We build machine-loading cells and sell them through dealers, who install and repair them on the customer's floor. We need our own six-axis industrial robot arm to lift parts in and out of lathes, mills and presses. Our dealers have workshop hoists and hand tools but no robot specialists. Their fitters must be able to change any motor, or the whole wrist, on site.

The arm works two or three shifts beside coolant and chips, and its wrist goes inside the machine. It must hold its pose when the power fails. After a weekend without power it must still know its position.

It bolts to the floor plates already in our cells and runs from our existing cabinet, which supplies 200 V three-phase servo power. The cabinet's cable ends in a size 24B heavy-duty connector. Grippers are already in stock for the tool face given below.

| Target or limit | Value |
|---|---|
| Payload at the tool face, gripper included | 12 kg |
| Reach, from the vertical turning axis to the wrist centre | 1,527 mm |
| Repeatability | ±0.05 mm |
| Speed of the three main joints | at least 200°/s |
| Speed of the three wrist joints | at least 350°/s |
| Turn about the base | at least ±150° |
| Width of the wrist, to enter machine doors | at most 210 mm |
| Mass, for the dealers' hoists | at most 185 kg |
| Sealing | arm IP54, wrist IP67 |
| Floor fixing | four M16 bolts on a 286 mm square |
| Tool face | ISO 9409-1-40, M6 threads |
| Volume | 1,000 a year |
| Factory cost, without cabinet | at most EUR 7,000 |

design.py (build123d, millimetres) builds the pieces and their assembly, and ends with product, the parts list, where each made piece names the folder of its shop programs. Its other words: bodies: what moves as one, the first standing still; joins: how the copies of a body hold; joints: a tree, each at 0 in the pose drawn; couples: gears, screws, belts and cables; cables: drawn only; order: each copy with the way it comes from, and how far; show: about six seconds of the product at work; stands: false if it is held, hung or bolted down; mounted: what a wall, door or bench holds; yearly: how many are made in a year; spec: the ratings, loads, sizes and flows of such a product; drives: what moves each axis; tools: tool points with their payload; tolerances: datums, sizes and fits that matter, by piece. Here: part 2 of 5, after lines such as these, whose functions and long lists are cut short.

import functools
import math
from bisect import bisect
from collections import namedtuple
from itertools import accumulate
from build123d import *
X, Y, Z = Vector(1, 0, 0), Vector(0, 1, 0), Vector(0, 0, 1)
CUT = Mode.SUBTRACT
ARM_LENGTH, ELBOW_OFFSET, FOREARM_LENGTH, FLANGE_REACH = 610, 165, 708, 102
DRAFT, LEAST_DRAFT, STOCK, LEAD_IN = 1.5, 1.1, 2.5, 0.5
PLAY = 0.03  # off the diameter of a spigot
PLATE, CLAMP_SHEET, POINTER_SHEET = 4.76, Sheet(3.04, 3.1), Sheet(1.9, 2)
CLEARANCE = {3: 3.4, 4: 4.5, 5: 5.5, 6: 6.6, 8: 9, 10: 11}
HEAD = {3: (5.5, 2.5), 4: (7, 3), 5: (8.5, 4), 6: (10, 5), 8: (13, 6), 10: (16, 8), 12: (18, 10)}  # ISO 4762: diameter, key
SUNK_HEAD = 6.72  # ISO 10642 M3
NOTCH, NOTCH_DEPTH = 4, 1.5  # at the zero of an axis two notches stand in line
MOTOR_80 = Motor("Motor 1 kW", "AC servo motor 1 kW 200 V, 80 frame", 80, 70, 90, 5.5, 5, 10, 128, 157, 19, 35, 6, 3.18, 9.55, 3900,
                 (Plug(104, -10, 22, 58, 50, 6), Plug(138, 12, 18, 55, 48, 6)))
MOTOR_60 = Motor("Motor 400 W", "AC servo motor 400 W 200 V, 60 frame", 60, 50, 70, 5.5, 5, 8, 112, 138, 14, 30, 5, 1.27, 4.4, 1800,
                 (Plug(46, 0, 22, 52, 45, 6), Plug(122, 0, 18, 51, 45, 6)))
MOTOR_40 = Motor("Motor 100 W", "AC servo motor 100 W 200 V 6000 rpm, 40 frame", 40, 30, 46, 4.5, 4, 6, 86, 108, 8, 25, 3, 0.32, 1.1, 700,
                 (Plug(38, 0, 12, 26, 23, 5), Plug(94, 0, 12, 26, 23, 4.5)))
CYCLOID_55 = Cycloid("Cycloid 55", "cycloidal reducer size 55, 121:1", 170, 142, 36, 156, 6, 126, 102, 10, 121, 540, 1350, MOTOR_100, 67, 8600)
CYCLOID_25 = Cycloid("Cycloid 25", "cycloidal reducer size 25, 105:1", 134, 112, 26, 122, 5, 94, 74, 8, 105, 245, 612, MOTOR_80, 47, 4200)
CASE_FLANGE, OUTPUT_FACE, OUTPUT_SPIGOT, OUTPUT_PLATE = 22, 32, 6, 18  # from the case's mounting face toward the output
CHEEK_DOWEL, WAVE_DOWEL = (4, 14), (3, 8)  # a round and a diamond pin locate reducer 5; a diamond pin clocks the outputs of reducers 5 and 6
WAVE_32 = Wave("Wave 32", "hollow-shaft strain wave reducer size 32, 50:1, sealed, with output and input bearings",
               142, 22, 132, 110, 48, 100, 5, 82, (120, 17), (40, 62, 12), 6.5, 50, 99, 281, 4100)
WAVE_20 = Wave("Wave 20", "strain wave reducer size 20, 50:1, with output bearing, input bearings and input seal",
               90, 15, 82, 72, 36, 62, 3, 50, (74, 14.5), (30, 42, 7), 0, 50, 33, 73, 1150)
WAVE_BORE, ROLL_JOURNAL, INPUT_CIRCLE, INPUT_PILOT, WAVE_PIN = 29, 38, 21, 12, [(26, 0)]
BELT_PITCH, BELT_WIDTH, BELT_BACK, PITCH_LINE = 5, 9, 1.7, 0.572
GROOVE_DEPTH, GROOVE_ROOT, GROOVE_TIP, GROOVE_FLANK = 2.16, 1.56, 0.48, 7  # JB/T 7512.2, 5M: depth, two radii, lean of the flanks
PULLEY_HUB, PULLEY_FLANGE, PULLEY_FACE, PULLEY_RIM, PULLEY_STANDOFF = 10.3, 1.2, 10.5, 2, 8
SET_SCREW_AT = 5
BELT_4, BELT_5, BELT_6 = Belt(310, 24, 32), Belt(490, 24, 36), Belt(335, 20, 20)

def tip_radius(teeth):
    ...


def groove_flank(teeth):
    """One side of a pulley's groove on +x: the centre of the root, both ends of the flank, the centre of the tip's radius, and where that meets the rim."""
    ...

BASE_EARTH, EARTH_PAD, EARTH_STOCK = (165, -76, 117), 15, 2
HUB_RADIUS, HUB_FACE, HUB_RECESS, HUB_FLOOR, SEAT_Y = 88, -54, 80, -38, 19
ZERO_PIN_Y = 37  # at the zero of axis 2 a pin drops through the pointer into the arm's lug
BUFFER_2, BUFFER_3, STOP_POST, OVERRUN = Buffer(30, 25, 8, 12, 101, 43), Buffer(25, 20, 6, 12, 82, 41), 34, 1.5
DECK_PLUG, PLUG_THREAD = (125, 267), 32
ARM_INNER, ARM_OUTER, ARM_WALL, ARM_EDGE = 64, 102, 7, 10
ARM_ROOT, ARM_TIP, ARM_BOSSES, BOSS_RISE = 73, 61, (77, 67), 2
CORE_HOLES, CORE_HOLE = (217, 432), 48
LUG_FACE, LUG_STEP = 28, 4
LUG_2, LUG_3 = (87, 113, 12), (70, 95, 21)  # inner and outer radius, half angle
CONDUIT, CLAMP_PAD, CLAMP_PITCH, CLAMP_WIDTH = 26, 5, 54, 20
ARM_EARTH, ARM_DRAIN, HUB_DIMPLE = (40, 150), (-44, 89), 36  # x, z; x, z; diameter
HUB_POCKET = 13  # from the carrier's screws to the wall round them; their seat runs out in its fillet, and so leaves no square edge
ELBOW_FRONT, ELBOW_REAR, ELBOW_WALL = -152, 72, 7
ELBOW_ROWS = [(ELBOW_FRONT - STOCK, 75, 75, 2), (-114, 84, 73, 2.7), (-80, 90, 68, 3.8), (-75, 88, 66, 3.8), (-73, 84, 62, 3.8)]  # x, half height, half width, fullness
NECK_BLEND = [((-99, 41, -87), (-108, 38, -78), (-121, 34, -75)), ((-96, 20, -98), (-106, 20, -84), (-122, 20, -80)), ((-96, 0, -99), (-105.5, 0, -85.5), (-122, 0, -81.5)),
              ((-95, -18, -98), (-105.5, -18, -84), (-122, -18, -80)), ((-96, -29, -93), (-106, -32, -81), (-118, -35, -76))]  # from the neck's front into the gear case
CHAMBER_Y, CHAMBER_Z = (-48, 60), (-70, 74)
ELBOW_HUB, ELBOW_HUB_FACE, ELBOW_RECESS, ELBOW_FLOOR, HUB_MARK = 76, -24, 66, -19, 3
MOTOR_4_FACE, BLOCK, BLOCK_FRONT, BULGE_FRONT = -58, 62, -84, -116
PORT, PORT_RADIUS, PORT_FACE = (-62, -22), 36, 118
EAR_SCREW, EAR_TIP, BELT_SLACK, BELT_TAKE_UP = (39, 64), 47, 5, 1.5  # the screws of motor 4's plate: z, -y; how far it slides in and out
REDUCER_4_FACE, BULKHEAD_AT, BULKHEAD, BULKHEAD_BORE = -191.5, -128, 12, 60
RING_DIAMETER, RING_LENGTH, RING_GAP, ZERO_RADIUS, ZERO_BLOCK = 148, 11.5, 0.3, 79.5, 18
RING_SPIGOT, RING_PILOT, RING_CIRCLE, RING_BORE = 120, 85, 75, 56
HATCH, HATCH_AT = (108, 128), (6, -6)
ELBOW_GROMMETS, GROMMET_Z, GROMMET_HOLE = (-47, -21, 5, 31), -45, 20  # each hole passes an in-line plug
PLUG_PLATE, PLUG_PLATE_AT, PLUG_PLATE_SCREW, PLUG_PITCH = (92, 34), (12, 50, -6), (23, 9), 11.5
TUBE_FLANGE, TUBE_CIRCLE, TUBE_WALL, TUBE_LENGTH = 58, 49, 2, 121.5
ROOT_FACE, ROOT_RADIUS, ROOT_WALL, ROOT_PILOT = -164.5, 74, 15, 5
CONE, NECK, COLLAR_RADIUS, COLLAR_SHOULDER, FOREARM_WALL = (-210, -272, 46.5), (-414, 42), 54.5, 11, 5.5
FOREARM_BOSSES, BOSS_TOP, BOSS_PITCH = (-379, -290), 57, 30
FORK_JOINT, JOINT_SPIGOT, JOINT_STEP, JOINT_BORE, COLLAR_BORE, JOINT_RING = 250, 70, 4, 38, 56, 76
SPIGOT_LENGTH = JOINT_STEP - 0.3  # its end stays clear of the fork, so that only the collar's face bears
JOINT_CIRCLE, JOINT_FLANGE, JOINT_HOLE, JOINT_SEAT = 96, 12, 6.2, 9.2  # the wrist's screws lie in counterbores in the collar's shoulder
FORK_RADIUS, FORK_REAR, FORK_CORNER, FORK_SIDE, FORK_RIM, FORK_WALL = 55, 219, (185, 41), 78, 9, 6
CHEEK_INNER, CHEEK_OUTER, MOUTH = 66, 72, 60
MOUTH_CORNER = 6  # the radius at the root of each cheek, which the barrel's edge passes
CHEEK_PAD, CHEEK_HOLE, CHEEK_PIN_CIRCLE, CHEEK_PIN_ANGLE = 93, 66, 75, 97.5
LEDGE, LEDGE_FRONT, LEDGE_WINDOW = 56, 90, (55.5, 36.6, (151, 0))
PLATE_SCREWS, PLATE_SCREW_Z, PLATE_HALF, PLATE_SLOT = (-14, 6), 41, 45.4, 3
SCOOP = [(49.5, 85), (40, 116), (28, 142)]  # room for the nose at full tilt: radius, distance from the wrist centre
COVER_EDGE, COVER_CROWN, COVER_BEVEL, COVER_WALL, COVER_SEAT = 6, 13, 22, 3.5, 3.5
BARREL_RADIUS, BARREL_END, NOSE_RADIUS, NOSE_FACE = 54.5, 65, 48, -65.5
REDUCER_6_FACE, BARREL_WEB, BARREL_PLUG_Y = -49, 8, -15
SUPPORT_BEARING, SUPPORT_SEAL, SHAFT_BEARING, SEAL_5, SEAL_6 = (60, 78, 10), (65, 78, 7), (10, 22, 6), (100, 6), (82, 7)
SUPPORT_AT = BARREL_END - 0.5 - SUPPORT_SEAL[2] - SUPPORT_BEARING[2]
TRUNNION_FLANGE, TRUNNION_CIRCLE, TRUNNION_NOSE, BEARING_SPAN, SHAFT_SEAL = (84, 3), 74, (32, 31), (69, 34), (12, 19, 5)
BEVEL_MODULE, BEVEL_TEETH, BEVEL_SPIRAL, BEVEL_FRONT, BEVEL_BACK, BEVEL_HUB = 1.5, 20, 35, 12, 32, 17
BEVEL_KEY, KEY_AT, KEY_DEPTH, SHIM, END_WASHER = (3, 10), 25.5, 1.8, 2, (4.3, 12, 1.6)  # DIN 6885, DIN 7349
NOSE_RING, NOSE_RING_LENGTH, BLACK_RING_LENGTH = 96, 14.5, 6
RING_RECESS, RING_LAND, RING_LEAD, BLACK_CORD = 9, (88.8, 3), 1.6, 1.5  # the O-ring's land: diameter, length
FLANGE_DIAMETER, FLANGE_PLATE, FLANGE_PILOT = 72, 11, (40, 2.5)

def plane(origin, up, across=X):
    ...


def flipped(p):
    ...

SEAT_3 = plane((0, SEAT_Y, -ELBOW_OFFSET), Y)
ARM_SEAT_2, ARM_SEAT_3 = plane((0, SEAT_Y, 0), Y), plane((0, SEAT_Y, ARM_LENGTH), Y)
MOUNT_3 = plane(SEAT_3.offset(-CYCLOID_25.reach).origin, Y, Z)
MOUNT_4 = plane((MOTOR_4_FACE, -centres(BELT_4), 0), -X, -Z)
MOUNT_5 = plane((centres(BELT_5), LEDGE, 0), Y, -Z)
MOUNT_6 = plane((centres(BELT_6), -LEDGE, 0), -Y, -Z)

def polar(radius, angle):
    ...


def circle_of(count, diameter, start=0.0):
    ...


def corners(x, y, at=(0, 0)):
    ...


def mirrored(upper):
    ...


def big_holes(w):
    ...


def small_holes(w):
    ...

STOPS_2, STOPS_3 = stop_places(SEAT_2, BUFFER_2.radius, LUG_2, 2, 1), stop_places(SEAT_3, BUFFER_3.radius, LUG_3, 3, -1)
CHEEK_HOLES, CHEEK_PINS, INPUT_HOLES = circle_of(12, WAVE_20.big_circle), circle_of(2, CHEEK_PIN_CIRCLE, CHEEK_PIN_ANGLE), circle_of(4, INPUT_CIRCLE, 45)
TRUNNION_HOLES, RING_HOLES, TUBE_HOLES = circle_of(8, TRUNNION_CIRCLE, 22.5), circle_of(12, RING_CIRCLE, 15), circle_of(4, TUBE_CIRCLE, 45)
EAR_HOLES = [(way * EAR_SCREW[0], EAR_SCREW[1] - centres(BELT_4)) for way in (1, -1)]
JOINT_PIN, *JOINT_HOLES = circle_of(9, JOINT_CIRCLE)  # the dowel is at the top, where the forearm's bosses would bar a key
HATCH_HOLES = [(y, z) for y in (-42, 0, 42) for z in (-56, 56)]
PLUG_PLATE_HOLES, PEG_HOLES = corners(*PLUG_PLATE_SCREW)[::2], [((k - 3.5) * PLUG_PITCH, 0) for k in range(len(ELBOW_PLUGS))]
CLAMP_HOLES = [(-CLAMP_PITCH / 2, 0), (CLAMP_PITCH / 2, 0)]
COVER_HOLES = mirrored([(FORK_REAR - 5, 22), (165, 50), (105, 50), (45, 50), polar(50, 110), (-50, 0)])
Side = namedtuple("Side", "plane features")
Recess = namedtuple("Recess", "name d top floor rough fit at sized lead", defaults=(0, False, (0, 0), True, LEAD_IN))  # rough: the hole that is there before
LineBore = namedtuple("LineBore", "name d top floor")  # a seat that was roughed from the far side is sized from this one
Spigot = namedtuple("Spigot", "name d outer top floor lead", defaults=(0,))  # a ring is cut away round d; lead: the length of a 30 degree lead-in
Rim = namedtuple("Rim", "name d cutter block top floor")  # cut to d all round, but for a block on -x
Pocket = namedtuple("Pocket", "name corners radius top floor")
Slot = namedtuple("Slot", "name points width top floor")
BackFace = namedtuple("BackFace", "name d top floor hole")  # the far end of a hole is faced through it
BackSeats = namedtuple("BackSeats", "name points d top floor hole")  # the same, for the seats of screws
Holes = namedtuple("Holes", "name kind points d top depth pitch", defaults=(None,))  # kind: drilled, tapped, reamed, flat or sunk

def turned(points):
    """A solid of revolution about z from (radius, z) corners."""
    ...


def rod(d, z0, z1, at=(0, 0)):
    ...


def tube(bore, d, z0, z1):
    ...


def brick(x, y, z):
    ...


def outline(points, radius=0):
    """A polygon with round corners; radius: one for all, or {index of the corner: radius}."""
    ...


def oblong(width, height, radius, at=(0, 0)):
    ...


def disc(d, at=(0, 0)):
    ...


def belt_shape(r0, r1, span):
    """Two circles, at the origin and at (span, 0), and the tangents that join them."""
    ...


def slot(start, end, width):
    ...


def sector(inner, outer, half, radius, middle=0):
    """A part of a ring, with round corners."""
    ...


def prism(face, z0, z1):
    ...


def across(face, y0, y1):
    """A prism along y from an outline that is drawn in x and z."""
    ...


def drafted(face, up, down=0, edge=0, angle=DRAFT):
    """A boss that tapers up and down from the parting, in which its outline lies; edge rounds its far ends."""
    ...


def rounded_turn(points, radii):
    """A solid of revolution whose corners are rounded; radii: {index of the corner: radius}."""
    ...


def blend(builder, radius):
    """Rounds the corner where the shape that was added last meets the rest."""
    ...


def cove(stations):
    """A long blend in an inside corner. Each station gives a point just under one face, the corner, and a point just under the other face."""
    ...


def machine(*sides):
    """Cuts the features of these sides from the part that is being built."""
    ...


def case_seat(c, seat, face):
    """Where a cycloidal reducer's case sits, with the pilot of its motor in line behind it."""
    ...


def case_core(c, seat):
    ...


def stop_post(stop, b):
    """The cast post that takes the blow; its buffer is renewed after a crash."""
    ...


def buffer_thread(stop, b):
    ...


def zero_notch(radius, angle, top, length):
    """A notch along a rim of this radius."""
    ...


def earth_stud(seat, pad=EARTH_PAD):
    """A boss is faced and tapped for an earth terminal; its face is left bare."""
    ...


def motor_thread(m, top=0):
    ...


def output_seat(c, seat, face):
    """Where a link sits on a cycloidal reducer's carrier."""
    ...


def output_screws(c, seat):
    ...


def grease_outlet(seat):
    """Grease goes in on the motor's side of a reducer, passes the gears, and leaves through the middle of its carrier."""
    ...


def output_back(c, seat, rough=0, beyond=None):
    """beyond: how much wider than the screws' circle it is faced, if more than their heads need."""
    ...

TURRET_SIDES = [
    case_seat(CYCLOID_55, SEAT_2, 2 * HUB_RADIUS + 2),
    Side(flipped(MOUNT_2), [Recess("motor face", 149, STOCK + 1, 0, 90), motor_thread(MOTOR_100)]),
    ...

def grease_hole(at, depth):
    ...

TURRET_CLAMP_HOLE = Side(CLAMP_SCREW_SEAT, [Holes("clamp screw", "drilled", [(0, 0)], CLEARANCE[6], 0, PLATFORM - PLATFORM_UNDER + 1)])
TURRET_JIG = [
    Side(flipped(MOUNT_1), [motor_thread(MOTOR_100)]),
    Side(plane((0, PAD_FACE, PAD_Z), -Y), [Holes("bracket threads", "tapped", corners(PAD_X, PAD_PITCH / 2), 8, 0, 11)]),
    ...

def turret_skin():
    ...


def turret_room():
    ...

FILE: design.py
def make_turret():
    with BuildPart() as turret:
        add(turret_skin())
        add(turret_room(), mode=CUT)
        machine(TURRET_CLAMP_HOLE, *TURRET_SIDES, *TURRET_JIG)
    return turret.part


# ---- Lower arm: a cored box in ductile iron; the core's two prints leave the round holes.
ARM_PARTING = (ARM_INNER + ARM_OUTER) / 2
ARM_ENDS = [(CYCLOID_55, ARM_SEAT_2, ARM_BOSSES[0]), (CYCLOID_25, ARM_SEAT_3, ARM_BOSSES[1])]
CLAMP_SEATS = [plane((0, ARM_OUTER + CLAMP_PAD, z), Y) for z in CORE_HOLES]
ARM_STUD = plane((ARM_EARTH[0], ARM_OUTER + CLAMP_PAD, ARM_EARTH[1]), Y)
ARM_INSIDE = [
    *(output_seat(c, seat, 2 * boss + 2) for c, seat, boss in ARM_ENDS), *(output_screws(c, seat) for c, seat, _ in ARM_ENDS),
    Side(plane((0, LUG_FACE - LUG_STEP, ARM_LENGTH), -Y), [Slot("zero notch", [(0, -LUG_3[0]), (0, -LUG_3[1] + 5)], NOTCH, 1, -NOTCH_DEPTH)])]
ARM_OUTSIDE = [
    *(output_back(c, seat, HUB_DIMPLE, 2 * HUB_POCKET - 2) for c, seat, _ in ARM_ENDS), earth_stud(ARM_STUD),
    *(Side(seat, [Holes("clamp screws", "tapped", CLAMP_HOLES, 6, 0, 15)]) for seat in CLAMP_SEATS),
    Side(plane((ARM_DRAIN[0], ARM_OUTER, ARM_DRAIN[1]), Y), [Holes("drain", "drilled", [(0, 0)], 8, 0, ARM_WALL + 2)])]
ARM_FIXINGS = [Side(seat, [Holes("fixture holes", "drilled", [(0, 0)], 8, 0, CLAMP_PAD + ARM_WALL + 1)]) for seat in CLAMP_SEATS]
ARM_JIG = [*(grease_outlet(seat) for _, seat, _ in ARM_ENDS),
           Side(plane((0, ZERO_PIN_Y, LUG_2[1] + 1), Z), [Holes("zero pin", "drilled", [(0, 0)], CLEARANCE[4], 0, 10)])]


def lug(sizes, middle, height):
    """A curved stop lug, which grows by its draft toward the root."""
    def rim(grow, z):
        return sector(sizes[0] - grow, sizes[1] + grow, sizes[2] + math.degrees(grow / sizes[0]), 3 + grow, middle).outer_wire().moved(Pos(0, 0, z))

    return Solid.make_loft([rim(height * math.tan(math.radians(DRAFT)), 0), rim(0, height)], ruled=True)


@functools.cache
def arm_skin():
    parting, half = Plane.XZ.offset(-ARM_PARTING), ARM_OUTER - ARM_PARTING
    boss_height = ARM_PARTING - (SEAT_Y + OUTPUT_FACE - OUTPUT_SPIGOT - STOCK)
    with BuildPart() as skin:
        add(parting * drafted(Rot(0, 0, 90) * belt_shape(ARM_ROOT, ARM_TIP, ARM_LENGTH), half, half, ARM_EDGE))
        for z, boss in zip((0, ARM_LENGTH), ARM_BOSSES):
            add(parting * Pos(0, z) * rounded_turn([(0, -half - BOSS_RISE), (boss - 0.5, -half - BOSS_RISE), (boss, 0), (boss - 1.1, boss_height),
                                                    (0, boss_height)], {1: ARM_EDGE}))
            blend(skin, 3)
        add(parting * lug(LUG_2, 90, ARM_PARTING - LUG_FACE))
        add(parting * Pos(0, ARM_LENGTH) * lug(LUG_3, -90, ARM_PARTING - LUG_FACE))
        add([parting * Pos(0, z) * lug((boss - 5, sizes[0] + 6, sizes[2] - 1.2), way, boss_height - STOCK - 1) for z, boss, sizes,
             way in zip((0, ARM_LENGTH), ARM_BOSSES, (LUG_2, LUG_3), (90, -90))])
        add(parting * Pos(0, ARM_LENGTH) * lug((LUG_3[0] + 2, LUG_3[1] - 7, LUG_3[2] - 1.5), -90, ARM_PARTING - LUG_FACE + LUG_STEP))
        add(Plane.XZ.offset(-ARM_INNER - 1) * drafted(outline([(-11, 116), (11, 116), (0, 138)], 2), 2.8))  # zero mark
        add([parting * drafted(oblong(CLAMP_PITCH + 22, CLAMP_WIDTH + 6, 6, (0, z)), 0, half + CLAMP_PAD) for z in CORE_HOLES])
        add(ARM_STUD.offset(-CLAMP_PAD - 1) * drafted(disc(EARTH_PAD), CLAMP_PAD + 1 + EARTH_STOCK))
    return skin.part


@functools.cache
def arm_room():
    width = lambda z: ARM_ROOT + (ARM_TIP - ARM_ROOT) * z / ARM_LENGTH - ARM_WALL - 1
    low, high = ARM_BOSSES[0] + 4, ARM_LENGTH - ARM_BOSSES[1] - 4
    with BuildPart() as room:
        add(across(outline([(width(low), low), (width(high), high), (-width(high), high), (-width(low), low)], 14), ARM_INNER + ARM_WALL, ARM_OUTER - ARM_WALL))
        fillet(room.faces().filter_by(Axis.Y).edges(), 5)
        flaring = [(0, -ARM_PARTING), (CORE_HOLE / 2, -ARM_PARTING), (CORE_HOLE / 2, -ARM_INNER - 2), (CORE_HOLE / 2 + 3, 1 - ARM_INNER), (0, 1 - ARM_INNER)]
        add([Plane.XZ * Pos(0, z) * turned(flaring) for z in CORE_HOLES])
    return room.part


def screw_pockets():
    floor, top = OUTPUT_FACE + OUTPUT_PLATE + STOCK, ARM_OUTER + BOSS_RISE + 1 - SEAT_Y
    dimple = [(0, floor - STOCK), (HUB_DIMPLE / 2, floor - STOCK), (HUB_DIMPLE / 2 + STOCK, floor)]
    return [seat * rounded_turn([*dimple, (c.output_circle / 2 + HUB_POCKET, floor), (c.output_circle / 2 + HUB_POCKET + 1, top), (0, top)], {3: 3}) for c, seat, _ in ARM_ENDS]


def carrier_pockets():
    """Each has a sump in the middle, where the old grease gathers."""
    mouth, floor, sump = OUTPUT_FACE - 12, OUTPUT_FACE - STOCK, OUTPUT_FACE + 6
    return [seat * turned([(0, mouth), (c.output / 2 - 2, mouth), (c.output / 2 - 3, floor), (13, floor), (12, sump), (0, sump)]) for c, seat, _ in ARM_ENDS]


def make_lower_arm():
    with BuildPart() as arm:
        add(arm_skin())
        add([*screw_pockets(), *carrier_pockets(), arm_room()], mode=CUT)
        machine(*ARM_FIXINGS, *ARM_OUTSIDE, *ARM_INSIDE, *ARM_JIG)
    return arm.part


# ---- Elbow housing: A356. Hub of axis 3, neck, gear case of axis 4, and a cable chamber behind.
ELBOW_HUB_PLANE = Plane.XZ.shift_origin((0, 0, -ELBOW_OFFSET))
ELBOW_NOSE = plane((ELBOW_FRONT, 0, 0), -X, Y)
HATCH_FACE = plane((ELBOW_REAR, *HATCH_AT), X, Y)
PORT_PLANE = plane((PORT[0], PORT_FACE, PORT[1]), Y)
CHAMBER_SIDE = plane((0, CHAMBER_Y[0], GROMMET_Z), -Y)
HUB_PLUG = plane((0, MOUNT_3.origin.Y, -ELBOW_OFFSET - 48), -Y)
CASE_PLUG = plane((-94, -71, 47), -Y)  # opens into the dry belt room, for the leak test
ELBOW_PAD = plane((-92, -74, -43), -Y)
PLUG_WALL, PLUG_SCREW_SUNK = plane(PLUG_PLATE_AT, -Y, Z), 4.2
PLUG_SCREW_SEAT = flipped(PLUG_WALL).offset(CHAMBER_Y[1] - PLUG_SCREW_SUNK - PLUG_PLATE_AT[1])
PLUG_SCREWS = [(x, -y) for x, y in PLUG_PLATE_HOLES]
BULKHEAD_FACE, BLOCK_FACE = ELBOW_FRONT - BULKHEAD_AT, MOTOR_4_FACE - PLATE
ELBOW_SIDES = [
    case_seat(CYCLOID_25, SEAT_3, CYCLOID_25.flange + 2),
    Side(SEAT_3, [zero_notch(ELBOW_HUB + HUB_MARK, 90, STOCK + 1, 11)]),
    Side(PORT_PLANE, [Recess("port face", 2 * PORT_RADIUS + 4, STOCK + 1, 0, 26), Holes("conduit gland", "tapped", [(0, 0)], PLUG_THREAD, 0, 18, 1.5)]),
    Side(PLUG_SCREW_SEAT, [Holes("screw seats", "flat", PLUG_SCREWS, 8, PLUG_SCREW_SUNK, PLUG_SCREW_SUNK),
                           Holes("plug plate screws", "drilled", PLUG_SCREWS, CLEARANCE[4], 0, ELBOW_WALL)]),
    Side(flipped(MOUNT_3), [Recess("motor 3 face", 124, STOCK + 1, 0, 65), motor_thread(MOTOR_80)]),
    Side(plane((BLOCK_FACE, 0, 0), -Y), [Pocket("motor 4 face", corners(12, EAR_TIP + 12, (12, 0)), 10, 119, 1 - CHAMBER_Y[0])]),
    Side(ELBOW_NOSE, [
        Recess("ring face", 170, STOCK + 1, 0, 110),
        Recess("bulkhead face", RING_SPIGOT - 8, BULKHEAD_FACE + 8, BULKHEAD_FACE + 3, BULKHEAD_BORE),
        Recess("ring seat", RING_SPIGOT, 0, BULKHEAD_FACE + 3, 110, True),
        Recess("ring pilot", RING_PILOT, BULKHEAD_FACE + 3, BULKHEAD_FACE, BULKHEAD_BORE, True),
        BackFace("screw seats", 86, BULKHEAD_FACE - BULKHEAD, BULKHEAD_FACE - BULKHEAD - 4, BULKHEAD_BORE),
        zero_notch(ZERO_RADIUS, 180, 1, 9),
        Holes("ring screws", "drilled", RING_HOLES, CLEARANCE[5], BULKHEAD_FACE, BULKHEAD + 1)]),
    Side(HATCH_FACE, [Pocket("hatch face", corners(62, 76), 0, STOCK, 0), Holes("hatch screws", "tapped", HATCH_HOLES, 4, 0, 10)])]
ELBOW_JIG = [
    Side(flipped(MOUNT_4.offset(PLATE)), [Holes("plate screws", "tapped", [(x, -y) for x, y in EAR_HOLES], 5, 0, 12)]),
    Side(CHAMBER_SIDE, [Holes("grommets", "drilled", [(x, 0) for x in ELBOW_GROMMETS], GROMMET_HOLE, 0, ELBOW_WALL + 1)]),
    Side(ELBOW_PAD, [Holes("bracket threads", "tapped", [(0, -7.5), (0, 7.5)], 5, 0, 7)]),
    grease_hole(HUB_PLUG, 23), grease_hole(CASE_PLUG, 28), *(buffer_thread(stop, BUFFER_3) for stop in STOPS_3)]


def section(x, high, wide, n):
    """A rounded outline across x: n = 2 is an ellipse, 4 nearly square. Both halves lean in from the parting at y = 0."""
    edges = []
    for side in (1, -1):
        lean, turns = math.tan(math.radians(DRAFT)) * wide, [k * math.pi / 400 for k in range(401)]
        rise = [math.sin(t) ** (2 / n) if 0 < k < 400 else 0 for k, t in enumerate(turns)]
        fine = [Vector(x, side * wide * r, (high - lean * r) * math.copysign(abs(math.cos(t)) ** (2 / n), math.cos(t))) for t, r in zip(turns, rise)]
        run = [0, *accumulate((b - a).length for a, b in zip(fine, fine[1:]))]
        spots = [(bisect(run, s := run[-1] * k / 12) - 1, s) for k in range(1, 12)]
        points = [fine[0], *(fine[i] + (fine[i + 1] - fine[i]) * ((s - run[i]) / (run[i + 1] - run[i])) for i, s in spots), fine[-1]]
        ways = [Vector(0, way * side * wide, -lean).normalized() * (run[-1] / 12) for way in (1, -1)]
        edges.append(Edge.make_spline(points, ways, parameters=list(range(13)), scale=False))
    return Wire(edges)


def neck_section(z, front, rear, near, far_front, far_rear):
    face = outline([(front + 2, near), (rear - 2, near), (rear, 0), (rear - 1, far_rear), (-45, far_rear + 0.5), (front + 2, far_front), (front, 0)])
    return face.fillet_2d(4, [v for v in face.vertices() if abs(v.Y) > 1 and abs(v.X + 45) > 1]).outer_wire().moved(Pos(0, 0, z))


def buffer_bay(stop, gap):
    """The room round a buffer of axis 3, which is open toward the lower arm."""
    b = BUFFER_3
    return stop * Pos(0, 0, LUG_FACE - LUG_STEP - gap) * drafted(oblong(b.height + 4 * gap, b.d + 2 * gap, 3, (b.height / 2, 0)), 45, angle=-DRAFT)


def motor_3_pads():
    """The square pad of motor 3 and the boss of the grease inlet, which stand proud of the hub."""
    return [MOUNT_3 * prism(oblong(87, 87, 6), -STOCK, 12), HUB_PLUG * rod(19, -12, STOCK)]


@functools.cache
def elbow_skin():
    motor_y = MOUNT_4.origin.Y
    with BuildPart() as skin:
        add(Solid.make_loft([section(*row) for row in ELBOW_ROWS], ruled=True))
        rear = ELBOW_REAR + STOCK
        add(Plane.XZ * drafted(outline([(-86, CHAMBER_Z[0]), (rear + 20, CHAMBER_Z[0]), (rear + 20, CHAMBER_Z[1] - 18), (20, CHAMBER_Z[1]), (-86, CHAMBER_Z[1])],
                                       {0: 13, 1: 13, 2: 13, 3: 120, 4: 13}),
                               -CHAMBER_Y[0], CHAMBER_Y[1], 10, LEAST_DRAFT))
        add(brick((rear, rear + 25), (-70, 70), (-80, 80)), mode=CUT)
        with BuildSketch(mode=Mode.PRIVATE) as hub:
            with BuildLine():
                arc = CenterArc((0, 0), ELBOW_HUB, 176, 194)
                Polyline(arc @ 1, (56, 102), (-84, 102), arc @ 0)
            make_face()
        add(ELBOW_HUB_PLANE * drafted(hub.face(), -ELBOW_HUB_FACE, SEAT_Y + STOCK, 2))
        add(Solid.make_loft([neck_section(-140, -74, 55, -21, 19, 17), neck_section(-116, -86, 54, -25.5, 38, 17.5), neck_section(-92, -101, 53, -33, 46, 18),
                             neck_section(-66, -120, 52, -44, 46, 18.5)]))
        add(cove(NECK_BLEND))
        add(ELBOW_HUB_PLANE * drafted(oblong(ZERO_BLOCK, 4 * HUB_MARK, 1.5, (0, HUB_MARK - ELBOW_HUB)), 0, SEAT_Y + STOCK))  # zero mark of axis 3
        add(Plane.XZ * drafted(outline([(-78, -74), (16, -84), (30, -66), (-78, -62)], 3), 57, angle=2))  # ledge under motor 4
        back = BLOCK_FACE + STOCK
        add(Plane.XZ * drafted(oblong(back - BLOCK_FRONT + 2, BLOCK + 2, 4.5, ((back + BLOCK_FRONT) / 2, 0)), BLOCK / 2 - motor_y, 0, 2, LEAST_DRAFT))
        add(Plane.XZ * drafted(oblong(20, 2 * EAR_TIP + 3, 3, (back - 9.3, 0)), EAR_SCREW[1] + 10, 0, 1.5, LEAST_DRAFT))  # pads for the ears of the motor's plate
        bulge = prism(belt_shape(36, BLOCK / 2 - 1, -motor_y), 0, BLOCK_FRONT + 3 - BULGE_FRONT)
        add(Plane.YZ * Pos(0, 0, BULGE_FRONT) * Rot(0, 0, 180) * bulge.fillet(5, bulge.faces().sort_by(Axis.Z)[0].edges()))
        add(Plane.XZ * drafted(disc(2 * PORT_RADIUS + 3, PORT), 0, PORT_FACE + STOCK, angle=LEAST_DRAFT))
        add([buffer_bay(stop, 2) for stop in STOPS_3], mode=CUT)
        add([stop_post(stop, BUFFER_3) for stop in STOPS_3])
        add(ELBOW_PAD.offset(-22) * drafted(oblong(16, 31, 7), 22, edge=1))
        blend(skin, 1.3)
        add(CASE_PLUG.offset(-24) * drafted(disc(20), 24, edge=1))
        add(Plane.XZ.offset(60) * drafted(oblong(12, ZERO_BLOCK, 1.5, (ELBOW_FRONT + 6, 0)), ZERO_RADIUS - 60))  # zero mark of axis 4
        add(motor_3_pads())
    return skin.part


@functools.cache
def elbow_room():
    behind, ahead = ELBOW_FRONT - BULKHEAD_FACE + BULKHEAD + 2, ELBOW_FRONT - BULKHEAD_FACE - 5
    near, far = CHAMBER_Y[0] + ELBOW_WALL, CHAMBER_Y[1] - ELBOW_WALL
    with BuildPart() as room:
        add(Solid.make_loft([section(behind, 73, 63, 2.5), section(-82, 81, 59, 3.4)], ruled=True))
        add(across(outline([(-95, -62), (ELBOW_REAR - 14, -62), (ELBOW_REAR - 14, 54), (18, 66), (-95, 66)], 6), near, far))
        add(HATCH_FACE * prism(oblong(far - near, 96, 6), -20, STOCK + 1))
        add(Plane.YZ * rounded_turn([(0, ELBOW_FRONT - STOCK - 1), (57.5, ELBOW_FRONT - STOCK - 1), (57.5, ahead), (BULKHEAD_BORE / 2, ahead),
                                     (BULKHEAD_BORE / 2, behind + 3), (0, behind + 3)], {2: 4}))
        add(Plane.YZ * Rot(0, 0, 180) * prism(belt_shape(30, 24.5, -MOUNT_4.origin.Y), BULGE_FRONT + 8, BLOCK_FACE - 9))
        add(MOUNT_4 * prism(slot((0, -BELT_SLACK), (0, BELT_TAKE_UP), 45), -3, 20))  # the pulley passes, and slides with the motor
        add(buffer_bay(STOPS_3[1], 8), mode=CUT)
        add([PLUG_WALL * rod(14, -5, 0, p) for p in PLUG_PLATE_HOLES], mode=CUT)  # pads for the plug plate
        add([PORT_PLANE * rod(2 * PORT_RADIUS - 16, -80, -14), PORT_PLANE * rod(26, -15, STOCK + 1)])
        with BuildPart(mode=Mode.PRIVATE) as recess:
            add(ELBOW_HUB_PLANE * rounded_turn([(0, -ELBOW_FLOOR), (ELBOW_RECESS, -ELBOW_FLOOR), (ELBOW_RECESS + 2, 45), (0, 45)], {1: 3}))
            add(motor_3_pads(), mode=CUT)
        add([recess.part, case_core(CYCLOID_25, SEAT_3)])
    return room.part


def make_elbow_housing():
    with BuildPart() as elbow:
        add(elbow_skin())
        add(elbow_room(), mode=CUT)
        machine(*ELBOW_SIDES, *ELBOW_JIG)
    return elbow.part


# ---- Forearm tube: A356. The wrist is screwed to its collar from outside, and so comes off as a unit. Reducer 4 is screwed to it from behind
COLLAR_FACE = FORK_JOINT - FOREARM_LENGTH
COLLAR = plane((COLLAR_FACE, 0, 0), -X, Z)
ROOT, ROOT_FLOOR = plane((ROOT_FACE, 0, 0), X, Y), REDUCER_4_FACE - ROOT_FACE
FOREARM_SIDES = [
    Side(ROOT, [
        Recess("root face", 2 * ROOT_RADIUS + 16, STOCK + 1, 0, WAVE_32.big - 2 * STOCK),
        Recess("reducer face", WAVE_32.big - 16, ROOT_FLOOR + STOCK + 1, ROOT_FLOOR, 80),
        Recess("room for the reducer", WAVE_32.big + 0.4, 0, ROOT_FLOOR + ROOT_PILOT, WAVE_32.big - 2 * STOCK),
        Recess("reducer seat", WAVE_32.big, ROOT_FLOOR + ROOT_PILOT, ROOT_FLOOR, WAVE_32.big - 18, True, lead=0),  # the wider bore guides the reducer to it
        zero_notch(ZERO_RADIUS, 180, 0, 9),
        Holes("reducer screws", "tapped", big_holes(WAVE_32), 5, ROOT_FLOOR, 14.5)]),
    Side(COLLAR, [
        Recess("spigot end", 2 * COLLAR_RADIUS + 8, SPIGOT_LENGTH + STOCK + 1, SPIGOT_LENGTH, COLLAR_BORE),
        Spigot("spigot", JOINT_SPIGOT - PLAY, 2 * COLLAR_RADIUS + 8, SPIGOT_LENGTH, 0),
        Spigot("O-ring groove", JOINT_RING, JOINT_RING + 6.8, 0, -2),
        Holes("fork screws", "drilled", JOINT_HOLES, JOINT_HOLE, 0, NECK[0] - COLLAR_FACE - COLLAR_SHOULDER / 2),
        Holes("dowel", "reamed", [JOINT_PIN], 5, 0, 8),
        BackSeats("screw seats", JOINT_HOLES, JOINT_SEAT, -JOINT_FLANGE, -JOINT_FLANGE - 2, JOINT_HOLE)])]
BOSS_HOLES = [(0, -BOSS_PITCH / 2), (0, BOSS_PITCH / 2)]
COLLAR_BACK, COUNTERBORE = flipped(COLLAR).offset(NECK[0] - COLLAR_FACE), NECK[0] - COLLAR_FACE - JOINT_FLANGE
FOREARM_JIG = [*(Side(plane((x, 0, BOSS_TOP), Z), [Holes("bracket threads", "tapped", BOSS_HOLES, 6, 0, 9)]) for x in FOREARM_BOSSES),
               Side(COLLAR_BACK, [Holes("counterbores", "drilled", JOINT_HOLES, JOINT_SEAT, 2, COUNTERBORE + 0.5)])]


@functools.cache
def forearm_skin():
    front, rear = COLLAR_FACE - SPIGOT_LENGTH - STOCK, ROOT_FACE + STOCK
    with BuildPart() as skin:
        add(Plane.YZ * rounded_turn([(0, front), (COLLAR_RADIUS, front), (COLLAR_RADIUS, NECK[0] - COLLAR_SHOULDER), (NECK[1], NECK[0]), (CONE[2], CONE[1]), (ROOT_RADIUS - 0.6, CONE[0]),
                                     (ROOT_RADIUS - 0.6, -179), (ROOT_RADIUS, -178), (ROOT_RADIUS, rear), (0, rear)], {2: 7, 3: 12, 4: 40, 5: 14}))
        add([Plane.XY.offset(30) * drafted(oblong(16, BOSS_PITCH + 16, 7, (x, 0)), BOSS_TOP - 30, edge=1.5) for x in FOREARM_BOSSES])
        blend(skin, 3)
        add(drafted(oblong(18, 14, 1.5, (ROOT_FACE - 9.5, 7 - ZERO_RADIUS)), ZERO_BLOCK / 2, ZERO_BLOCK / 2, 1))  # zero mark of axis 4
    return skin.part

@functools.cache
def forearm_room():
    plate, root, w = COLLAR_FACE + JOINT_FLANGE, REDUCER_4_FACE - ROOT_WALL, FOREARM_WALL
    front, rear, seat, floor = COLLAR_FACE - SPIGOT_LENGTH - STOCK - 1, ROOT_FACE + STOCK + 1, WAVE_32.big / 2 - STOCK, REDUCER_4_FACE + STOCK
    return Plane.YZ * rounded_turn([(0, front), (COLLAR_BORE / 2, front), (COLLAR_BORE / 2, plate), (NECK[1] - w, plate + 12), (NECK[1] - w, NECK[0]),
                                    (CONE[2] - w, CONE[1] + 2), (ROOT_RADIUS - 8, root), (40, root), (40, floor), (seat, floor), (seat, rear),
                                    (0, rear)], {2: 8, 3: 8, 5: 40, 6: 5, 9: 3})


def make_forearm_tube():
    with BuildPart() as forearm:
        add(forearm_skin())
        add(forearm_room(), mode=CUT)
        machine(*FOREARM_SIDES, *FOREARM_JIG)
    return forearm.part


# ---- Wrist fork: A356, in one piece. Motors 5 and 6 lie across its body; a belt runs in each cheek.
FORK_NECK = plane((FORK_JOINT, 0, 0), X, Z)
CHEEK_5, CHEEK_6 = plane((0, FORK_SIDE, 0), Y), plane((0, -FORK_SIDE, 0), -Y)
FORK_PAD = plane((200, 0, -FORK_RADIUS - 9), -Z)


def fork_corners(inset):
    """The rear corners of the side outline, so far inside its edge."""
    slope = math.atan2(FORK_RADIUS - FORK_CORNER[1], FORK_REAR - FORK_CORNER[0])
    return [(FORK_REAR - inset, FORK_CORNER[1] - inset * math.tan(math.pi / 4 - slope / 2)), (FORK_CORNER[0] - inset * math.tan(slope / 2), FORK_RADIUS - inset)]


def fork_outline(inset, radius=5):
    r, rear = FORK_RADIUS - inset, mirrored(fork_corners(inset)[::-1])[::-1]
    points = [(0, -r), *rear, (0, r)]
    face = Face(Wire([*(Edge.make_line(p, q) for p, q in zip(points, points[1:])), Edge.make_three_point_arc((0, r), (-r, 0), (0, -r))]))
    return face.fillet_2d(radius, [v for v in face.vertices() if v.X > 1])


def plate_holes(mount):
    return [(mount.origin.X + dx, way * PLATE_SCREW_Z) for dx in PLATE_SCREWS for way in (1, -1)]


def cheek(side, mount, *own):
    inner, floor, ledge = FORK_RADIUS - FORK_RIM, CHEEK_OUTER - FORK_SIDE, LEDGE - FORK_SIDE
    return Side(side, [
        Pocket("cover face", [(-62, -62), (FORK_REAR + 6, -62), (FORK_REAR + 6, 62), (-62, 62)], 0, STOCK, 0),
        Recess("cheek floor", 2 * inner - 0.4, 0, floor),
        Pocket("motor ledge", [(LEDGE_FRONT, -inner), *mirrored(fork_corners(FORK_RIM)[::-1])[::-1], (LEDGE_FRONT, inner)], 7, 0, ledge),
        Pocket("motor window", corners(*LEDGE_WINDOW), 5, ledge, ledge - 12),
        Holes("cover screws", "tapped", COVER_HOLES, 3, 0, 7),
        Holes("plate screws", "tapped", plate_holes(mount), 4, ledge, 11.5),
        *own])


CHEEK_FLOOR, CHEEK_WALL = CHEEK_OUTER - FORK_SIDE, CHEEK_OUTER - CHEEK_INNER
# The face and the dowel holes of reducer 5 and the trunnion's seat opposite are all finished from the side of axis 5, so that they are in line.
FORK_SIDES = [
    cheek(CHEEK_5, MOUNT_5, Recess("pulley hole", CHEEK_HOLE, CHEEK_FLOOR, CHEEK_FLOOR - CHEEK_WALL - 3, CHEEK_HOLE - 2 * STOCK),
          BackFace("reducer face", CHEEK_PAD + 2, CHEEK_FLOOR - CHEEK_WALL, CHEEK_FLOOR - CHEEK_WALL - 4, CHEEK_HOLE),
          LineBore("trunnion seat", SUPPORT_SEAL[0], -FORK_SIDE - CHEEK_INNER, -FORK_SIDE - CHEEK_OUTER - 0.5),
          zero_notch(FORK_RADIUS, -90, 0, FORK_SIDE - CHEEK_INNER),
          Holes("reducer screws", "drilled", CHEEK_HOLES, CLEARANCE[3], CHEEK_FLOOR, CHEEK_WALL + 2.5),
          Holes("dowels", "reamed", CHEEK_PINS, CHEEK_DOWEL[0], CHEEK_FLOOR, CHEEK_WALL + 2.5)),
    cheek(CHEEK_6, MOUNT_6, Recess("trunnion seat", SUPPORT_SEAL[0], CHEEK_FLOOR, CHEEK_FLOOR - CHEEK_WALL - 1, SUPPORT_SEAL[0] - 2 * STOCK, True, sized=False),
          Holes("trunnion screws", "tapped", TRUNNION_HOLES, 3, CHEEK_FLOOR, CHEEK_WALL + 1)),
    Side(FORK_NECK, [
        Recess("neck face", 2 * COLLAR_RADIUS + 8, STOCK + 1, 0, JOINT_BORE),
        Recess("forearm seat", JOINT_SPIGOT, 0, -JOINT_STEP, JOINT_BORE, True),
        Holes("forearm screws", "tapped", JOINT_HOLES, 5, 0, 14.5),
        Holes("dowel", "reamed", [JOINT_PIN], 5, 0, 8)])]
FORK_JIG = [Side(FORK_PAD, [Holes("bracket threads", "tapped", BOSS_HOLES, 6, 0, 8)])]


def scoops(wall=0):
    shape = turned([(0, 0), (SCOOP[0][0] + wall, 0), *((r + wall, s + wall / 4) for r, s in SCOOP), (0, SCOOP[-1][1] + wall / 4)])
    return [plane((0, 0, 0), Vector(1, 0, way), Y) * shape for way in (1, -1)]


def wedge(wall=0):
    return outline(mirrored([(20, 62), (81 + wall, 62), (MOUTH + 1 + wall, 3)]))


@functools.cache
def fork_skin():
    side = FORK_SIDE + STOCK
    with BuildPart() as skin:
        with BuildSketch(Plane.XZ.offset(-side)) as profile:
            with BuildLine():
                arc = CenterArc((0, 0), FORK_RADIUS, 90, 180)
                Polyline(arc @ 1, (FORK_REAR, -FORK_RADIUS), (FORK_REAR + 1.2, 0), (FORK_REAR, FORK_RADIUS), arc @ 0)
            make_face()
            fillet([v for v in profile.vertices() if v.X > 100 and abs(v.Y) > 1], 9)
        extrude(amount=2 * side)
        for i in (1, -1):
            for j in (1, -1):
                a, b, c = Vector(FORK_CORNER[0], i * FORK_SIDE, j * FORK_RADIUS), Vector(FORK_REAR, i * FORK_SIDE, j * FORK_CORNER[1]), Vector(FORK_REAR,
                    i * 60, j * FORK_RADIUS)
                split(bisect_by=Plane(a, z_dir=(b - a).cross(c - a) * i * j), keep=Keep.TOP if ((b - a).cross(c - a) * i * j).X < 0 else Keep.BOTTOM)
        add(Plane.YZ * rod(2 * COLLAR_RADIUS, FORK_REAR - 15, FORK_JOINT + STOCK))
        add(Rot(90, 0, 0) * Solid.make_loft([section(FORK_REAR - 1, 59, FORK_RADIUS - 1, 7),
                                             section(FORK_REAR + 20, COLLAR_RADIUS - 1.5, COLLAR_RADIUS - 1.5, 2)], ruled=True))
        add(FORK_PAD.offset(-10) * drafted(oblong(17, BOSS_PITCH + 17, 8), 10, edge=1.5, angle=6))
        blend(skin, 2)
    return skin.part


@functools.cache
def fork_room():
    inner, side = FORK_RADIUS - FORK_WALL, FORK_SIDE + STOCK + 1
    with BuildPart() as room:
        with BuildPart(mode=Mode.PRIVATE) as mouth:
            add(prism(outline([(-70, -CHEEK_INNER - 1), (MOUTH, -CHEEK_INNER - 1), (MOUTH, CHEEK_INNER + 1), (-70, CHEEK_INNER + 1)], MOUTH_CORNER), -62, 62))
            add(across(disc(CHEEK_PAD), CHEEK_INNER - 2, CHEEK_OUTER), mode=CUT)
            add(across(wedge(), -59, 59))
            add(scoops())
        add(mouth.part)
        with BuildPart(mode=Mode.PRIVATE) as body:
            add(across(oblong(150, 2 * inner, 5, (FORK_REAR - 12 - 75, 0)), 10 - LEDGE, LEDGE - 10))
            add([across(wedge(FORK_WALL + 1), -60, 60), *scoops(FORK_WALL)], mode=CUT)
        add(body.part)
        for way in (1, -1):
            add(across(oblong(2 * LEDGE_WINDOW[0] - 4, 2 * LEDGE_WINDOW[1] - 4, 5, LEDGE_WINDOW[2]), way * (LEDGE - 11), way * side))
            add(across(fork_outline(FORK_RIM + 1.9), way * (CHEEK_OUTER + 1.5), way * side))
            add(across(outline([(LEDGE_FRONT + 2, -44), *mirrored(fork_corners(FORK_RIM + 2)[::-1])[::-1], (LEDGE_FRONT + 2, 44)], 6), way * (LEDGE + 2), way * (side - 2)))
        add([across(disc(CHEEK_HOLE - 2 * STOCK), CHEEK_INNER - 4, side), across(disc(SUPPORT_SEAL[0] - 2 * STOCK), 4 - CHEEK_INNER, -side)])
        wall = FORK_JOINT - JOINT_STEP - 14
        add(Plane.YZ * rounded_turn([(0, FORK_REAR - 20), (45, FORK_REAR - 20), (45, wall), (JOINT_BORE / 2, wall), (JOINT_BORE / 2, FORK_JOINT + STOCK + 1),
                                     (0, FORK_JOINT + STOCK + 1)], {2: 4}))
    return room.part


def make_wrist_fork():
    with BuildPart() as fork:
        add(fork_skin())
        add(fork_room(), mode=CUT)
        machine(*FORK_SIDES, *FORK_JIG)
    return fork.part


# ---- Side cover: A356; z runs outward from its gasket.
COVER_SIDES = [
    Side(flipped(Plane.XY), [Pocket("gasket face", [(-62, -62), (FORK_REAR + 6, -62), (FORK_REAR + 6, 62), (-62, 62)], 0, STOCK, 0)]),
    Side(Plane.XY.offset(COVER_SEAT), [Holes("screw seats", "flat", COVER_HOLES, 6, 6, 6), Holes("screws", "drilled", COVER_HOLES, CLEARANCE[3], 0, COVER_SEAT + 1)])]


def cover_loft(*levels):
    return Solid.make_loft([fork_outline(inset).outer_wire().moved(Pos(0, 0, z)) for inset, z in levels], ruled=True)


def cover_skin():
    return cover_loft((-0.1, -STOCK), (0.15, COVER_EDGE - 1.5), (1.5, COVER_EDGE + 0.4), (COVER_BEVEL, COVER_CROWN))


def cover_room():
    return cover_loft((FORK_RIM - 0.3, -STOCK - 1), (FORK_RIM + 0.3, COVER_EDGE - 1.4), (COVER_BEVEL + 0.5, COVER_CROWN - COVER_WALL))


def make_side_cover():
    with BuildPart() as cover:
        add(cover_skin())
        add(cover_room(), mode=CUT)
        machine(*COVER_SIDES)
    return cover.part


# ---- Tilt housing: A356. Reducer 5 fills one end of the barrel, reducer 6 the nose; the bevel pair meets between them.
BARREL_5, BARREL_6, NOSE = plane((0, BARREL_END, 0), Y), plane((0, -BARREL_END, 0), -Y), plane((NOSE_FACE, 0, 0), -X, Z)
WEB_TOP = CHEEK_INNER - WAVE_20.length - BARREL_END
TILT_SIDES = [
    Side(BARREL_5, [
        Recess("barrel end", 2 * BARREL_RADIUS + 6, STOCK + 1, 0, 86),
        Recess("seal seat", SEAL_5[0], 0, -SEAL_5[1] - 0.5, 86, True),
        Recess("room for the reducer", WAVE_20.big + 2, -SEAL_5[1] - 0.5, -WAVE_20.big_length, 66),
        Recess("reducer seat", WAVE_20.small, -WAVE_20.big_length, WEB_TOP, 30, True),
        zero_notch(BARREL_RADIUS, -90, 0, 9),
        Holes("reducer screws", "drilled", small_holes(WAVE_20), CLEARANCE[3], WEB_TOP, BARREL_WEB + 2.5),
        Holes("dowel", "reamed", WAVE_PIN, 3, WEB_TOP, 5.5)]),
    Side(BARREL_6, [
        Recess("barrel end", 2 * BARREL_RADIUS + 6, STOCK + 1, 0, 71),
        Recess("bearing seat", SUPPORT_BEARING[1] - 0.01, 0, SUPPORT_AT - BARREL_END, 71, True),
        Recess("screw seats", 69, -2 * BARREL_END - WEB_TOP + BARREL_WEB + 4, -2 * BARREL_END - WEB_TOP + BARREL_WEB, 30)]),
    Side(NOSE, [
        Recess("nose end", 2 * NOSE_RADIUS + 6, STOCK + 1, 0, 85),
        Recess("reducer seat", WAVE_20.big, 0, NOSE_FACE - REDUCER_6_FACE, 42, True),
        Holes("reducer screws", "tapped", big_holes(WAVE_20), 3, NOSE_FACE - REDUCER_6_FACE, 9)])]
BARREL_PLUGS = [plane(way * BARREL_RADIUS + Y * BARREL_PLUG_Y, way, Y) for way in (Z, X)]  # the mitre gears run in oil, which goes in at one and out at the other
TILT_JIG = [grease_hole(at, 21) for at in BARREL_PLUGS]


@functools.cache
def tilt_skin():
    with BuildPart() as skin:
        add(plane((0, 0, 0), Y) * rod(2 * BARREL_RADIUS, -BARREL_END - STOCK, BARREL_END + STOCK))
        add(plane((0, 0, 0), -X, Z) * rod(2 * NOSE_RADIUS, 0, STOCK - NOSE_FACE))
        fillet([e for e in skin.edges(Select.NEW) if e.geom_type != GeomType.LINE], 6)
    return skin.part


@functools.cache
def tilt_room():
    end, web = BARREL_END + STOCK + 1, WEB_TOP + BARREL_END
    with BuildPart() as room:
        step = BARREL_END - WAVE_20.big_length + 2
        add(plane((0, 0, 0), Y) * rounded_turn([(0, -end), (35.5, -end), (35.5, web - BARREL_WEB - 2), (15, web - BARREL_WEB - 2), (15, web + 2), (33, web + 2), (33, step),
                                                (43, step), (43, end), (0, end)], {2: 3, 5: 3, 7: 3}))
        add(plane((0, 0, 0), -X, Z) * rounded_turn([(0, 25), (18, 25), (21, 2 - REDUCER_6_FACE), (42.5, 2 - REDUCER_6_FACE), (42.5, STOCK + 1 - NOSE_FACE),
                                                    (0, STOCK + 1 - NOSE_FACE)], {3: 3}))
    return room.part


def make_tilt_housing():
    with BuildPart() as housing:
        add(tilt_skin())
        add(tilt_room(), mode=CUT)
        machine(*TILT_SIDES, *TILT_JIG)
    return housing.part


# ---- Turned pieces: an outside and a bore, both as (diameter, z) from the low end up.
Round = namedtuple("Round", "outside inside")


def stepped(z, *steps, bore=False, edge=LEAD_IN):
    """A profile from steps of (diameter, z at its end), with a chamfer on each edge that stands out."""
    way, points = -1 if bore else 1, []
    for k, (d, end) in enumerate(steps):
        rises = [way * (d - steps[n][0]) if 0 <= n < len(steps) else math.inf for n in (k - 1, k + 1)]
        first, last = (min(edge, rise / 4, (end - z) / 3) if rise > 0 and d else 0 for rise in rises)
        points += [(d - 2 * way * first, z), (d, z + first), (d, end - last), (d - 2 * way * last, end)]
        z = end
    return [p for p, q in zip(points, [None, *points]) if p != q]


def lathe(shape):
    """Revolves a turned piece's profile in the part that is being built."""
    inside = shape.inside or [(0, shape.outside[0][1]), (0, shape.outside[-1][1])]
    revolve(Plane.XZ * outline([(d / 2, z) for d, z in (*shape.outside, *reversed(inside))]), axis=Axis.Z)


def counterbored(top, points, thread, sunk, through, z=1):
    side = plane((0, 0, top), Z * z)
    return Side(side, [Holes("screw seats", "flat", points, HEAD[thread][0] + (0.6 if thread < 8 else 1), 0, sunk),
                       Holes("screws", "drilled", points, CLEARANCE[thread], -sunk, through - sunk + 0.5)])


# The seal ring is a cup. Reducer 4 is screwed into it on the bench, and it is screwed to the elbow's bulkhead through the hatch
RING_BACK, RING_SEAT, RING_SUNK = BULKHEAD_FACE + 3.5, ELBOW_FRONT - REDUCER_4_FACE - WAVE_32.length, 5.5
SEAL_RING = Round(stepped(BULKHEAD_FACE, (RING_PILOT - PLAY, RING_BACK), (RING_SPIGOT - 5 * PLAY, RING_GAP), (2 * ZERO_RADIUS, RING_LENGTH), edge=1),
                  stepped(BULKHEAD_FACE, (RING_BORE, RING_SEAT), (WAVE_32.small, RING_SEAT + 6), (WAVE_32.small + 2, RING_LENGTH), bore=True))
RING_GROOVE = (RING_SPIGOT - 3, -8, -5)
SEAL_RING_FRONT = Side(Plane.XY.offset(RING_LENGTH), [Rim("rim", RING_DIAMETER, 12.7, ZERO_BLOCK, 0, RING_GAP - RING_LENGTH - 0.5),
                                                      zero_notch(ZERO_RADIUS, 180, 0, RING_LENGTH)])
SEAL_RING_BACK = [Side(flipped(Plane.XY.offset(BULKHEAD_FACE)), [Holes("bulkhead screws", "tapped", RING_HOLES, 5, 0, RING_SEAT - BULKHEAD_FACE + 2)]),
                  counterbored(RING_BACK, small_holes(WAVE_32), 5, RING_SUNK, RING_SEAT - RING_BACK, -1)]


def make_seal_ring():
    with BuildPart() as ring:
        lathe(SEAL_RING)
        add(tube(RING_GROOVE[0], RING_DIAMETER, *RING_GROOVE[1:]), mode=CUT)
        machine(SEAL_RING_FRONT, *SEAL_RING_BACK)
    return ring.part


CABLE_TUBE = Round(stepped(-3, (TUBE_FLANGE, 0), (WAVE_32.bearing[0] + 1 - PLAY, 2), (WAVE_BORE - 2, TUBE_LENGTH)),
                   stepped(-3, (WAVE_BORE - 2 - 2 * TUBE_WALL, TUBE_LENGTH), bore=True))
CABLE_TUBE_HOLES = Side(plane((0, 0, -3), -Z), [Holes("screws", "drilled", TUBE_HOLES, CLEARANCE[3], 0, 3.5)])


def make_cable_tube():
    with BuildPart() as guard:
        lathe(CABLE_TUBE)
        machine(CABLE_TUBE_HOLES)
    return guard.part


# The trunnion and what turns in it: z is the distance from the wrist centre. It slides into the support bearing, which so floats along it.
TRUNNION_END = CHEEK_OUTER + TRUNNION_FLANGE[1]
TRUNNION = Round(stepped(TRUNNION_NOSE[1], (TRUNNION_NOSE[0], SUPPORT_AT - 0.5), (SUPPORT_BEARING[0] - 0.01, SUPPORT_AT + SUPPORT_BEARING[2] + 0.3),
                         (SUPPORT_SEAL[0] - PLAY, CHEEK_OUTER), (TRUNNION_FLANGE[0], TRUNNION_END)),
                 stepped(TRUNNION_NOSE[1], (SHAFT_BEARING[1], BEARING_SPAN[0]), (SHAFT_SEAL[1], TRUNNION_END), bore=True))
CLIP_GROOVE = (23, BEARING_SPAN[1] - 1.02, BEARING_SPAN[1] + 0.08)  # DIN 472; the ring is picked by its thickness, and leaves the bearings 0.02 of end play
TRUNNION_POCKET = (30, 52, SUPPORT_AT + 4.5, TRUNNION_END + 1)  # it saves weight; a web is left toward the gears' oil
TRUNNION_SCREWS = Side(Plane.XY.offset(TRUNNION_END), [Holes("screws", "drilled", TRUNNION_HOLES, CLEARANCE[3], 0, 3.5),
                                                       Holes("countersinks", "sunk", TRUNNION_HOLES, SUNK_HEAD, 0, 0),
                                                       Holes("jacking threads", "tapped", circle_of(2, TRUNNION_CIRCLE), 3, 0, TRUNNION_FLANGE[1] + 1)])
# The spacer is clamped between the inner rings; its collar keeps it in line until the shaft is in.
SPACER_FROM, SPACER_TO, SHOULDER_RING = BEARING_SPAN[1] + SHAFT_BEARING[2], BEARING_SPAN[0] - SHAFT_BEARING[2], 13
SPACER = Round(stepped(SPACER_FROM, (SHOULDER_RING, SPACER_FROM + 2), (SHAFT_BEARING[1] - 1, SPACER_TO - 2), (SHOULDER_RING, SPACER_TO), edge=0.3),
               stepped(SPACER_FROM, (SHAFT_BEARING[0] + 0.1, SPACER_TO), bore=True, edge=0.3))


def make_trunnion():
    with BuildPart() as trunnion:
        lathe(TRUNNION)
        add([rod(*CLIP_GROOVE), tube(*TRUNNION_POCKET)], mode=CUT)
        machine(TRUNNION_SCREWS)
    return trunnion.part


def make_bearing_spacer():
    with BuildPart() as spacer:
        lathe(SPACER)
    return spacer.part


def cut_teeth(teeth, z0, z1):
    """Cuts a pulley's grooves in the part that is being built."""
    root, foot, shoulder, _, crest = groove_flank(teeth)
    with BuildSketch(mode=Mode.PRIVATE) as groove:
        with BuildLine():
            RadiusArc(root - X * GROOVE_ROOT, foot, GROOVE_ROOT)
            Line(foot, shoulder)
            RadiusArc(shoulder, crest, -GROOVE_TIP)
            Polyline(crest, crest + X, (crest.X + 1, 0))
            mirror(about=Plane.XZ)
        make_face()
    with BuildSketch(Plane.XY.offset(z0)) as grooves:
        with PolarLocations(0, teeth):
            add(groove.sketch)
    extrude(grooves.sketch, amount=z1 - z0, mode=CUT)


# Each mitre gear is keyed, and an end screw draws it against a shim, whose thickness is chosen to set the backlash.
# The shim passes inside the circlip's lugs, and keeps the gear's hub a millimetre clear of them.
JOURNAL, SHAFT_END = SHAFT_BEARING[0] + 0.01, BEVEL_FRONT + 0.5  # m5
TEETH_FROM = LEDGE + PULLEY_STANDOFF + PULLEY_HUB + PULLEY_FLANGE
TEETH_TO, PULLEY_END = TEETH_FROM + BELT_WIDTH + 0.8, TEETH_FROM + BELT_WIDTH + 2.5
KEY_ENDS = circle_of(2, BEVEL_KEY[1] - BEVEL_KEY[0])
KEYWAY = Side(plane((SHAFT_BEARING[0] / 2, 0, KEY_AT), X, Z), [Slot("keyway", KEY_ENDS, BEVEL_KEY[0] - 0.02, 0.5, -KEY_DEPTH)])  # P9
END_THREAD = Side(flipped(Plane.XY.offset(SHAFT_END)), [Holes("end screw", "tapped", [(0, 0)], 4, 0, 9)])


def pulley_shaft_shape(stock=0):
    """stock: what is left on the journal and the seal's track for grinding."""
    return Round(stepped(SHAFT_END, (JOURNAL + stock, BEARING_SPAN[0]), (SHAFT_SEAL[0] + stock, TEETH_FROM), (2 * tip_radius(BELT_6.driven), TEETH_TO),
                         (2 * tip_radius(BELT_6.driven) + 2 * PULLEY_RIM, PULLEY_END), edge=0.3), None)


BEVEL_FLANGE, INPUT_SHAFT = -REDUCER_6_FACE - 5, WAVE_20.bearing[0]
BEVEL_SHAFT = Round(stepped(SHAFT_END, (SHAFT_BEARING[0] - 0.01, BEVEL_BACK + SHIM), (SHOULDER_RING, BEVEL_FLANGE), (INPUT_SHAFT, -REDUCER_6_FACE),
                            (INPUT_PILOT - PLAY, 3 - REDUCER_6_FACE), edge=0.3), None)
BEVEL_SHAFT_HOLES = Side(plane((0, 0, -REDUCER_6_FACE), Z), [Holes("screws", "drilled", INPUT_HOLES, CLEARANCE[3], 0, 5.5)])
PULLEY_5 = Round(stepped(CHEEK_INNER - 3, (INPUT_PILOT - PLAY, CHEEK_INNER), (INPUT_SHAFT, TEETH_FROM), (2 * tip_radius(BELT_5.driven), TEETH_TO),
                         (2 * tip_radius(BELT_5.driven) + 2 * PULLEY_RIM, PULLEY_END), edge=0.3), None)
PULLEY_5_SEAT = CHEEK_INNER + 10
PULLEY_5_HOLES = counterbored(PULLEY_END, INPUT_HOLES, 3, PULLEY_END - PULLEY_5_SEAT, PULLEY_END - CHEEK_INNER)


def make_pulley_shaft():
    with BuildPart() as shaft:
        lathe(pulley_shaft_shape())
        cut_teeth(BELT_6.driven, TEETH_FROM, TEETH_TO)
        machine(KEYWAY, END_THREAD)
    return shaft.part


def make_bevel_shaft():
    with BuildPart() as shaft:
        lathe(BEVEL_SHAFT)
        machine(KEYWAY, END_THREAD, BEVEL_SHAFT_HOLES)
    return shaft.part


def make_tilt_pulley():
    with BuildPart() as pulley:
        lathe(PULLEY_5)
        cut_teeth(BELT_5.driven, TEETH_FROM, TEETH_TO)
        machine(PULLEY_5_HOLES)
    return pulley.part


HubPulley = namedtuple("HubPulley", "teeth bore hub key set_screws")
PULLEY_24 = HubPulley(BELT_5.driver, MOTOR_60.shaft, 30, MOTOR_60.key, [90])
PULLEY_20 = HubPulley(BELT_6.driver, MOTOR_40.shaft, 20, MOTOR_40.key, [90])
PULLEY_32 = HubPulley(BELT_4.driven, ROLL_JOURNAL, 50, 0, [0, 90])
PULLEY_LENGTH = PULLEY_HUB + PULLEY_FLANGE + PULLEY_FACE
ROLL_PULLEY_AT = MOTOR_4_FACE - PULLEY_STANDOFF - PULLEY_LENGTH - PULLEY_HUB - PULLEY_FLANGE - REDUCER_4_FACE


def key_top(shaft, key):
    return shaft / 2 + 0.4 * key


def pulley_blank(p):
    tip = 2 * tip_radius(p.teeth)
    return Round(stepped(0, (p.hub, PULLEY_HUB), (tip + 2 * PULLEY_RIM, PULLEY_HUB + PULLEY_FLANGE), (tip, PULLEY_LENGTH), edge=0.3),
                 stepped(0, (p.bore, PULLEY_LENGTH), bore=True))


def set_screw_holes(p):
    return [Side(plane((*polar(p.hub / 2, a), SET_SCREW_AT), polar(1, a), Z),
                 [Holes("set screw", "tapped", [(0, 0)], 4, 0, (p.hub - p.bore) / 2 + 2.2)]) for a in p.set_screws]


def hub_pulley(p):
    with BuildPart() as pulley:
        lathe(pulley_blank(p))
        cut_teeth(p.teeth, PULLEY_HUB + PULLEY_FLANGE, PULLEY_LENGTH)
        if p.key:
            add(brick((0, key_top(p.bore, p.key) + 0.2), (-p.key / 2, p.key / 2), (0, PULLEY_LENGTH)), mode=CUT)  # DIN 6885
        machine(*set_screw_holes(p))
    return pulley.part


def make_motor_pulley():
    return hub_pulley(PULLEY_24)


def make_small_pulley():
    return hub_pulley(PULLEY_20)


def make_roll_pulley():
    return hub_pulley(PULLEY_32)


# The rings and the flange on the nose: z runs forward from the seat of reducer 6.
RING_FRONT = WAVE_20.big_length + NOSE_RING_LENGTH
RING_FLOOR, HEAD_SUNK = RING_FRONT - RING_RECESS, 3.2
BLACK_FRONT, FLANGE_TOP, TOOL_FACE = RING_FRONT + BLACK_RING_LENGTH, WAVE_20.length + FLANGE_PLATE, FLANGE_REACH + REDUCER_6_FACE
# The set screws' holes open in a relief, which is wider than the O-ring; a 20 degree lead-in then takes it to its land.
LAND_END = RING_FLOOR + RING_LAND[1]
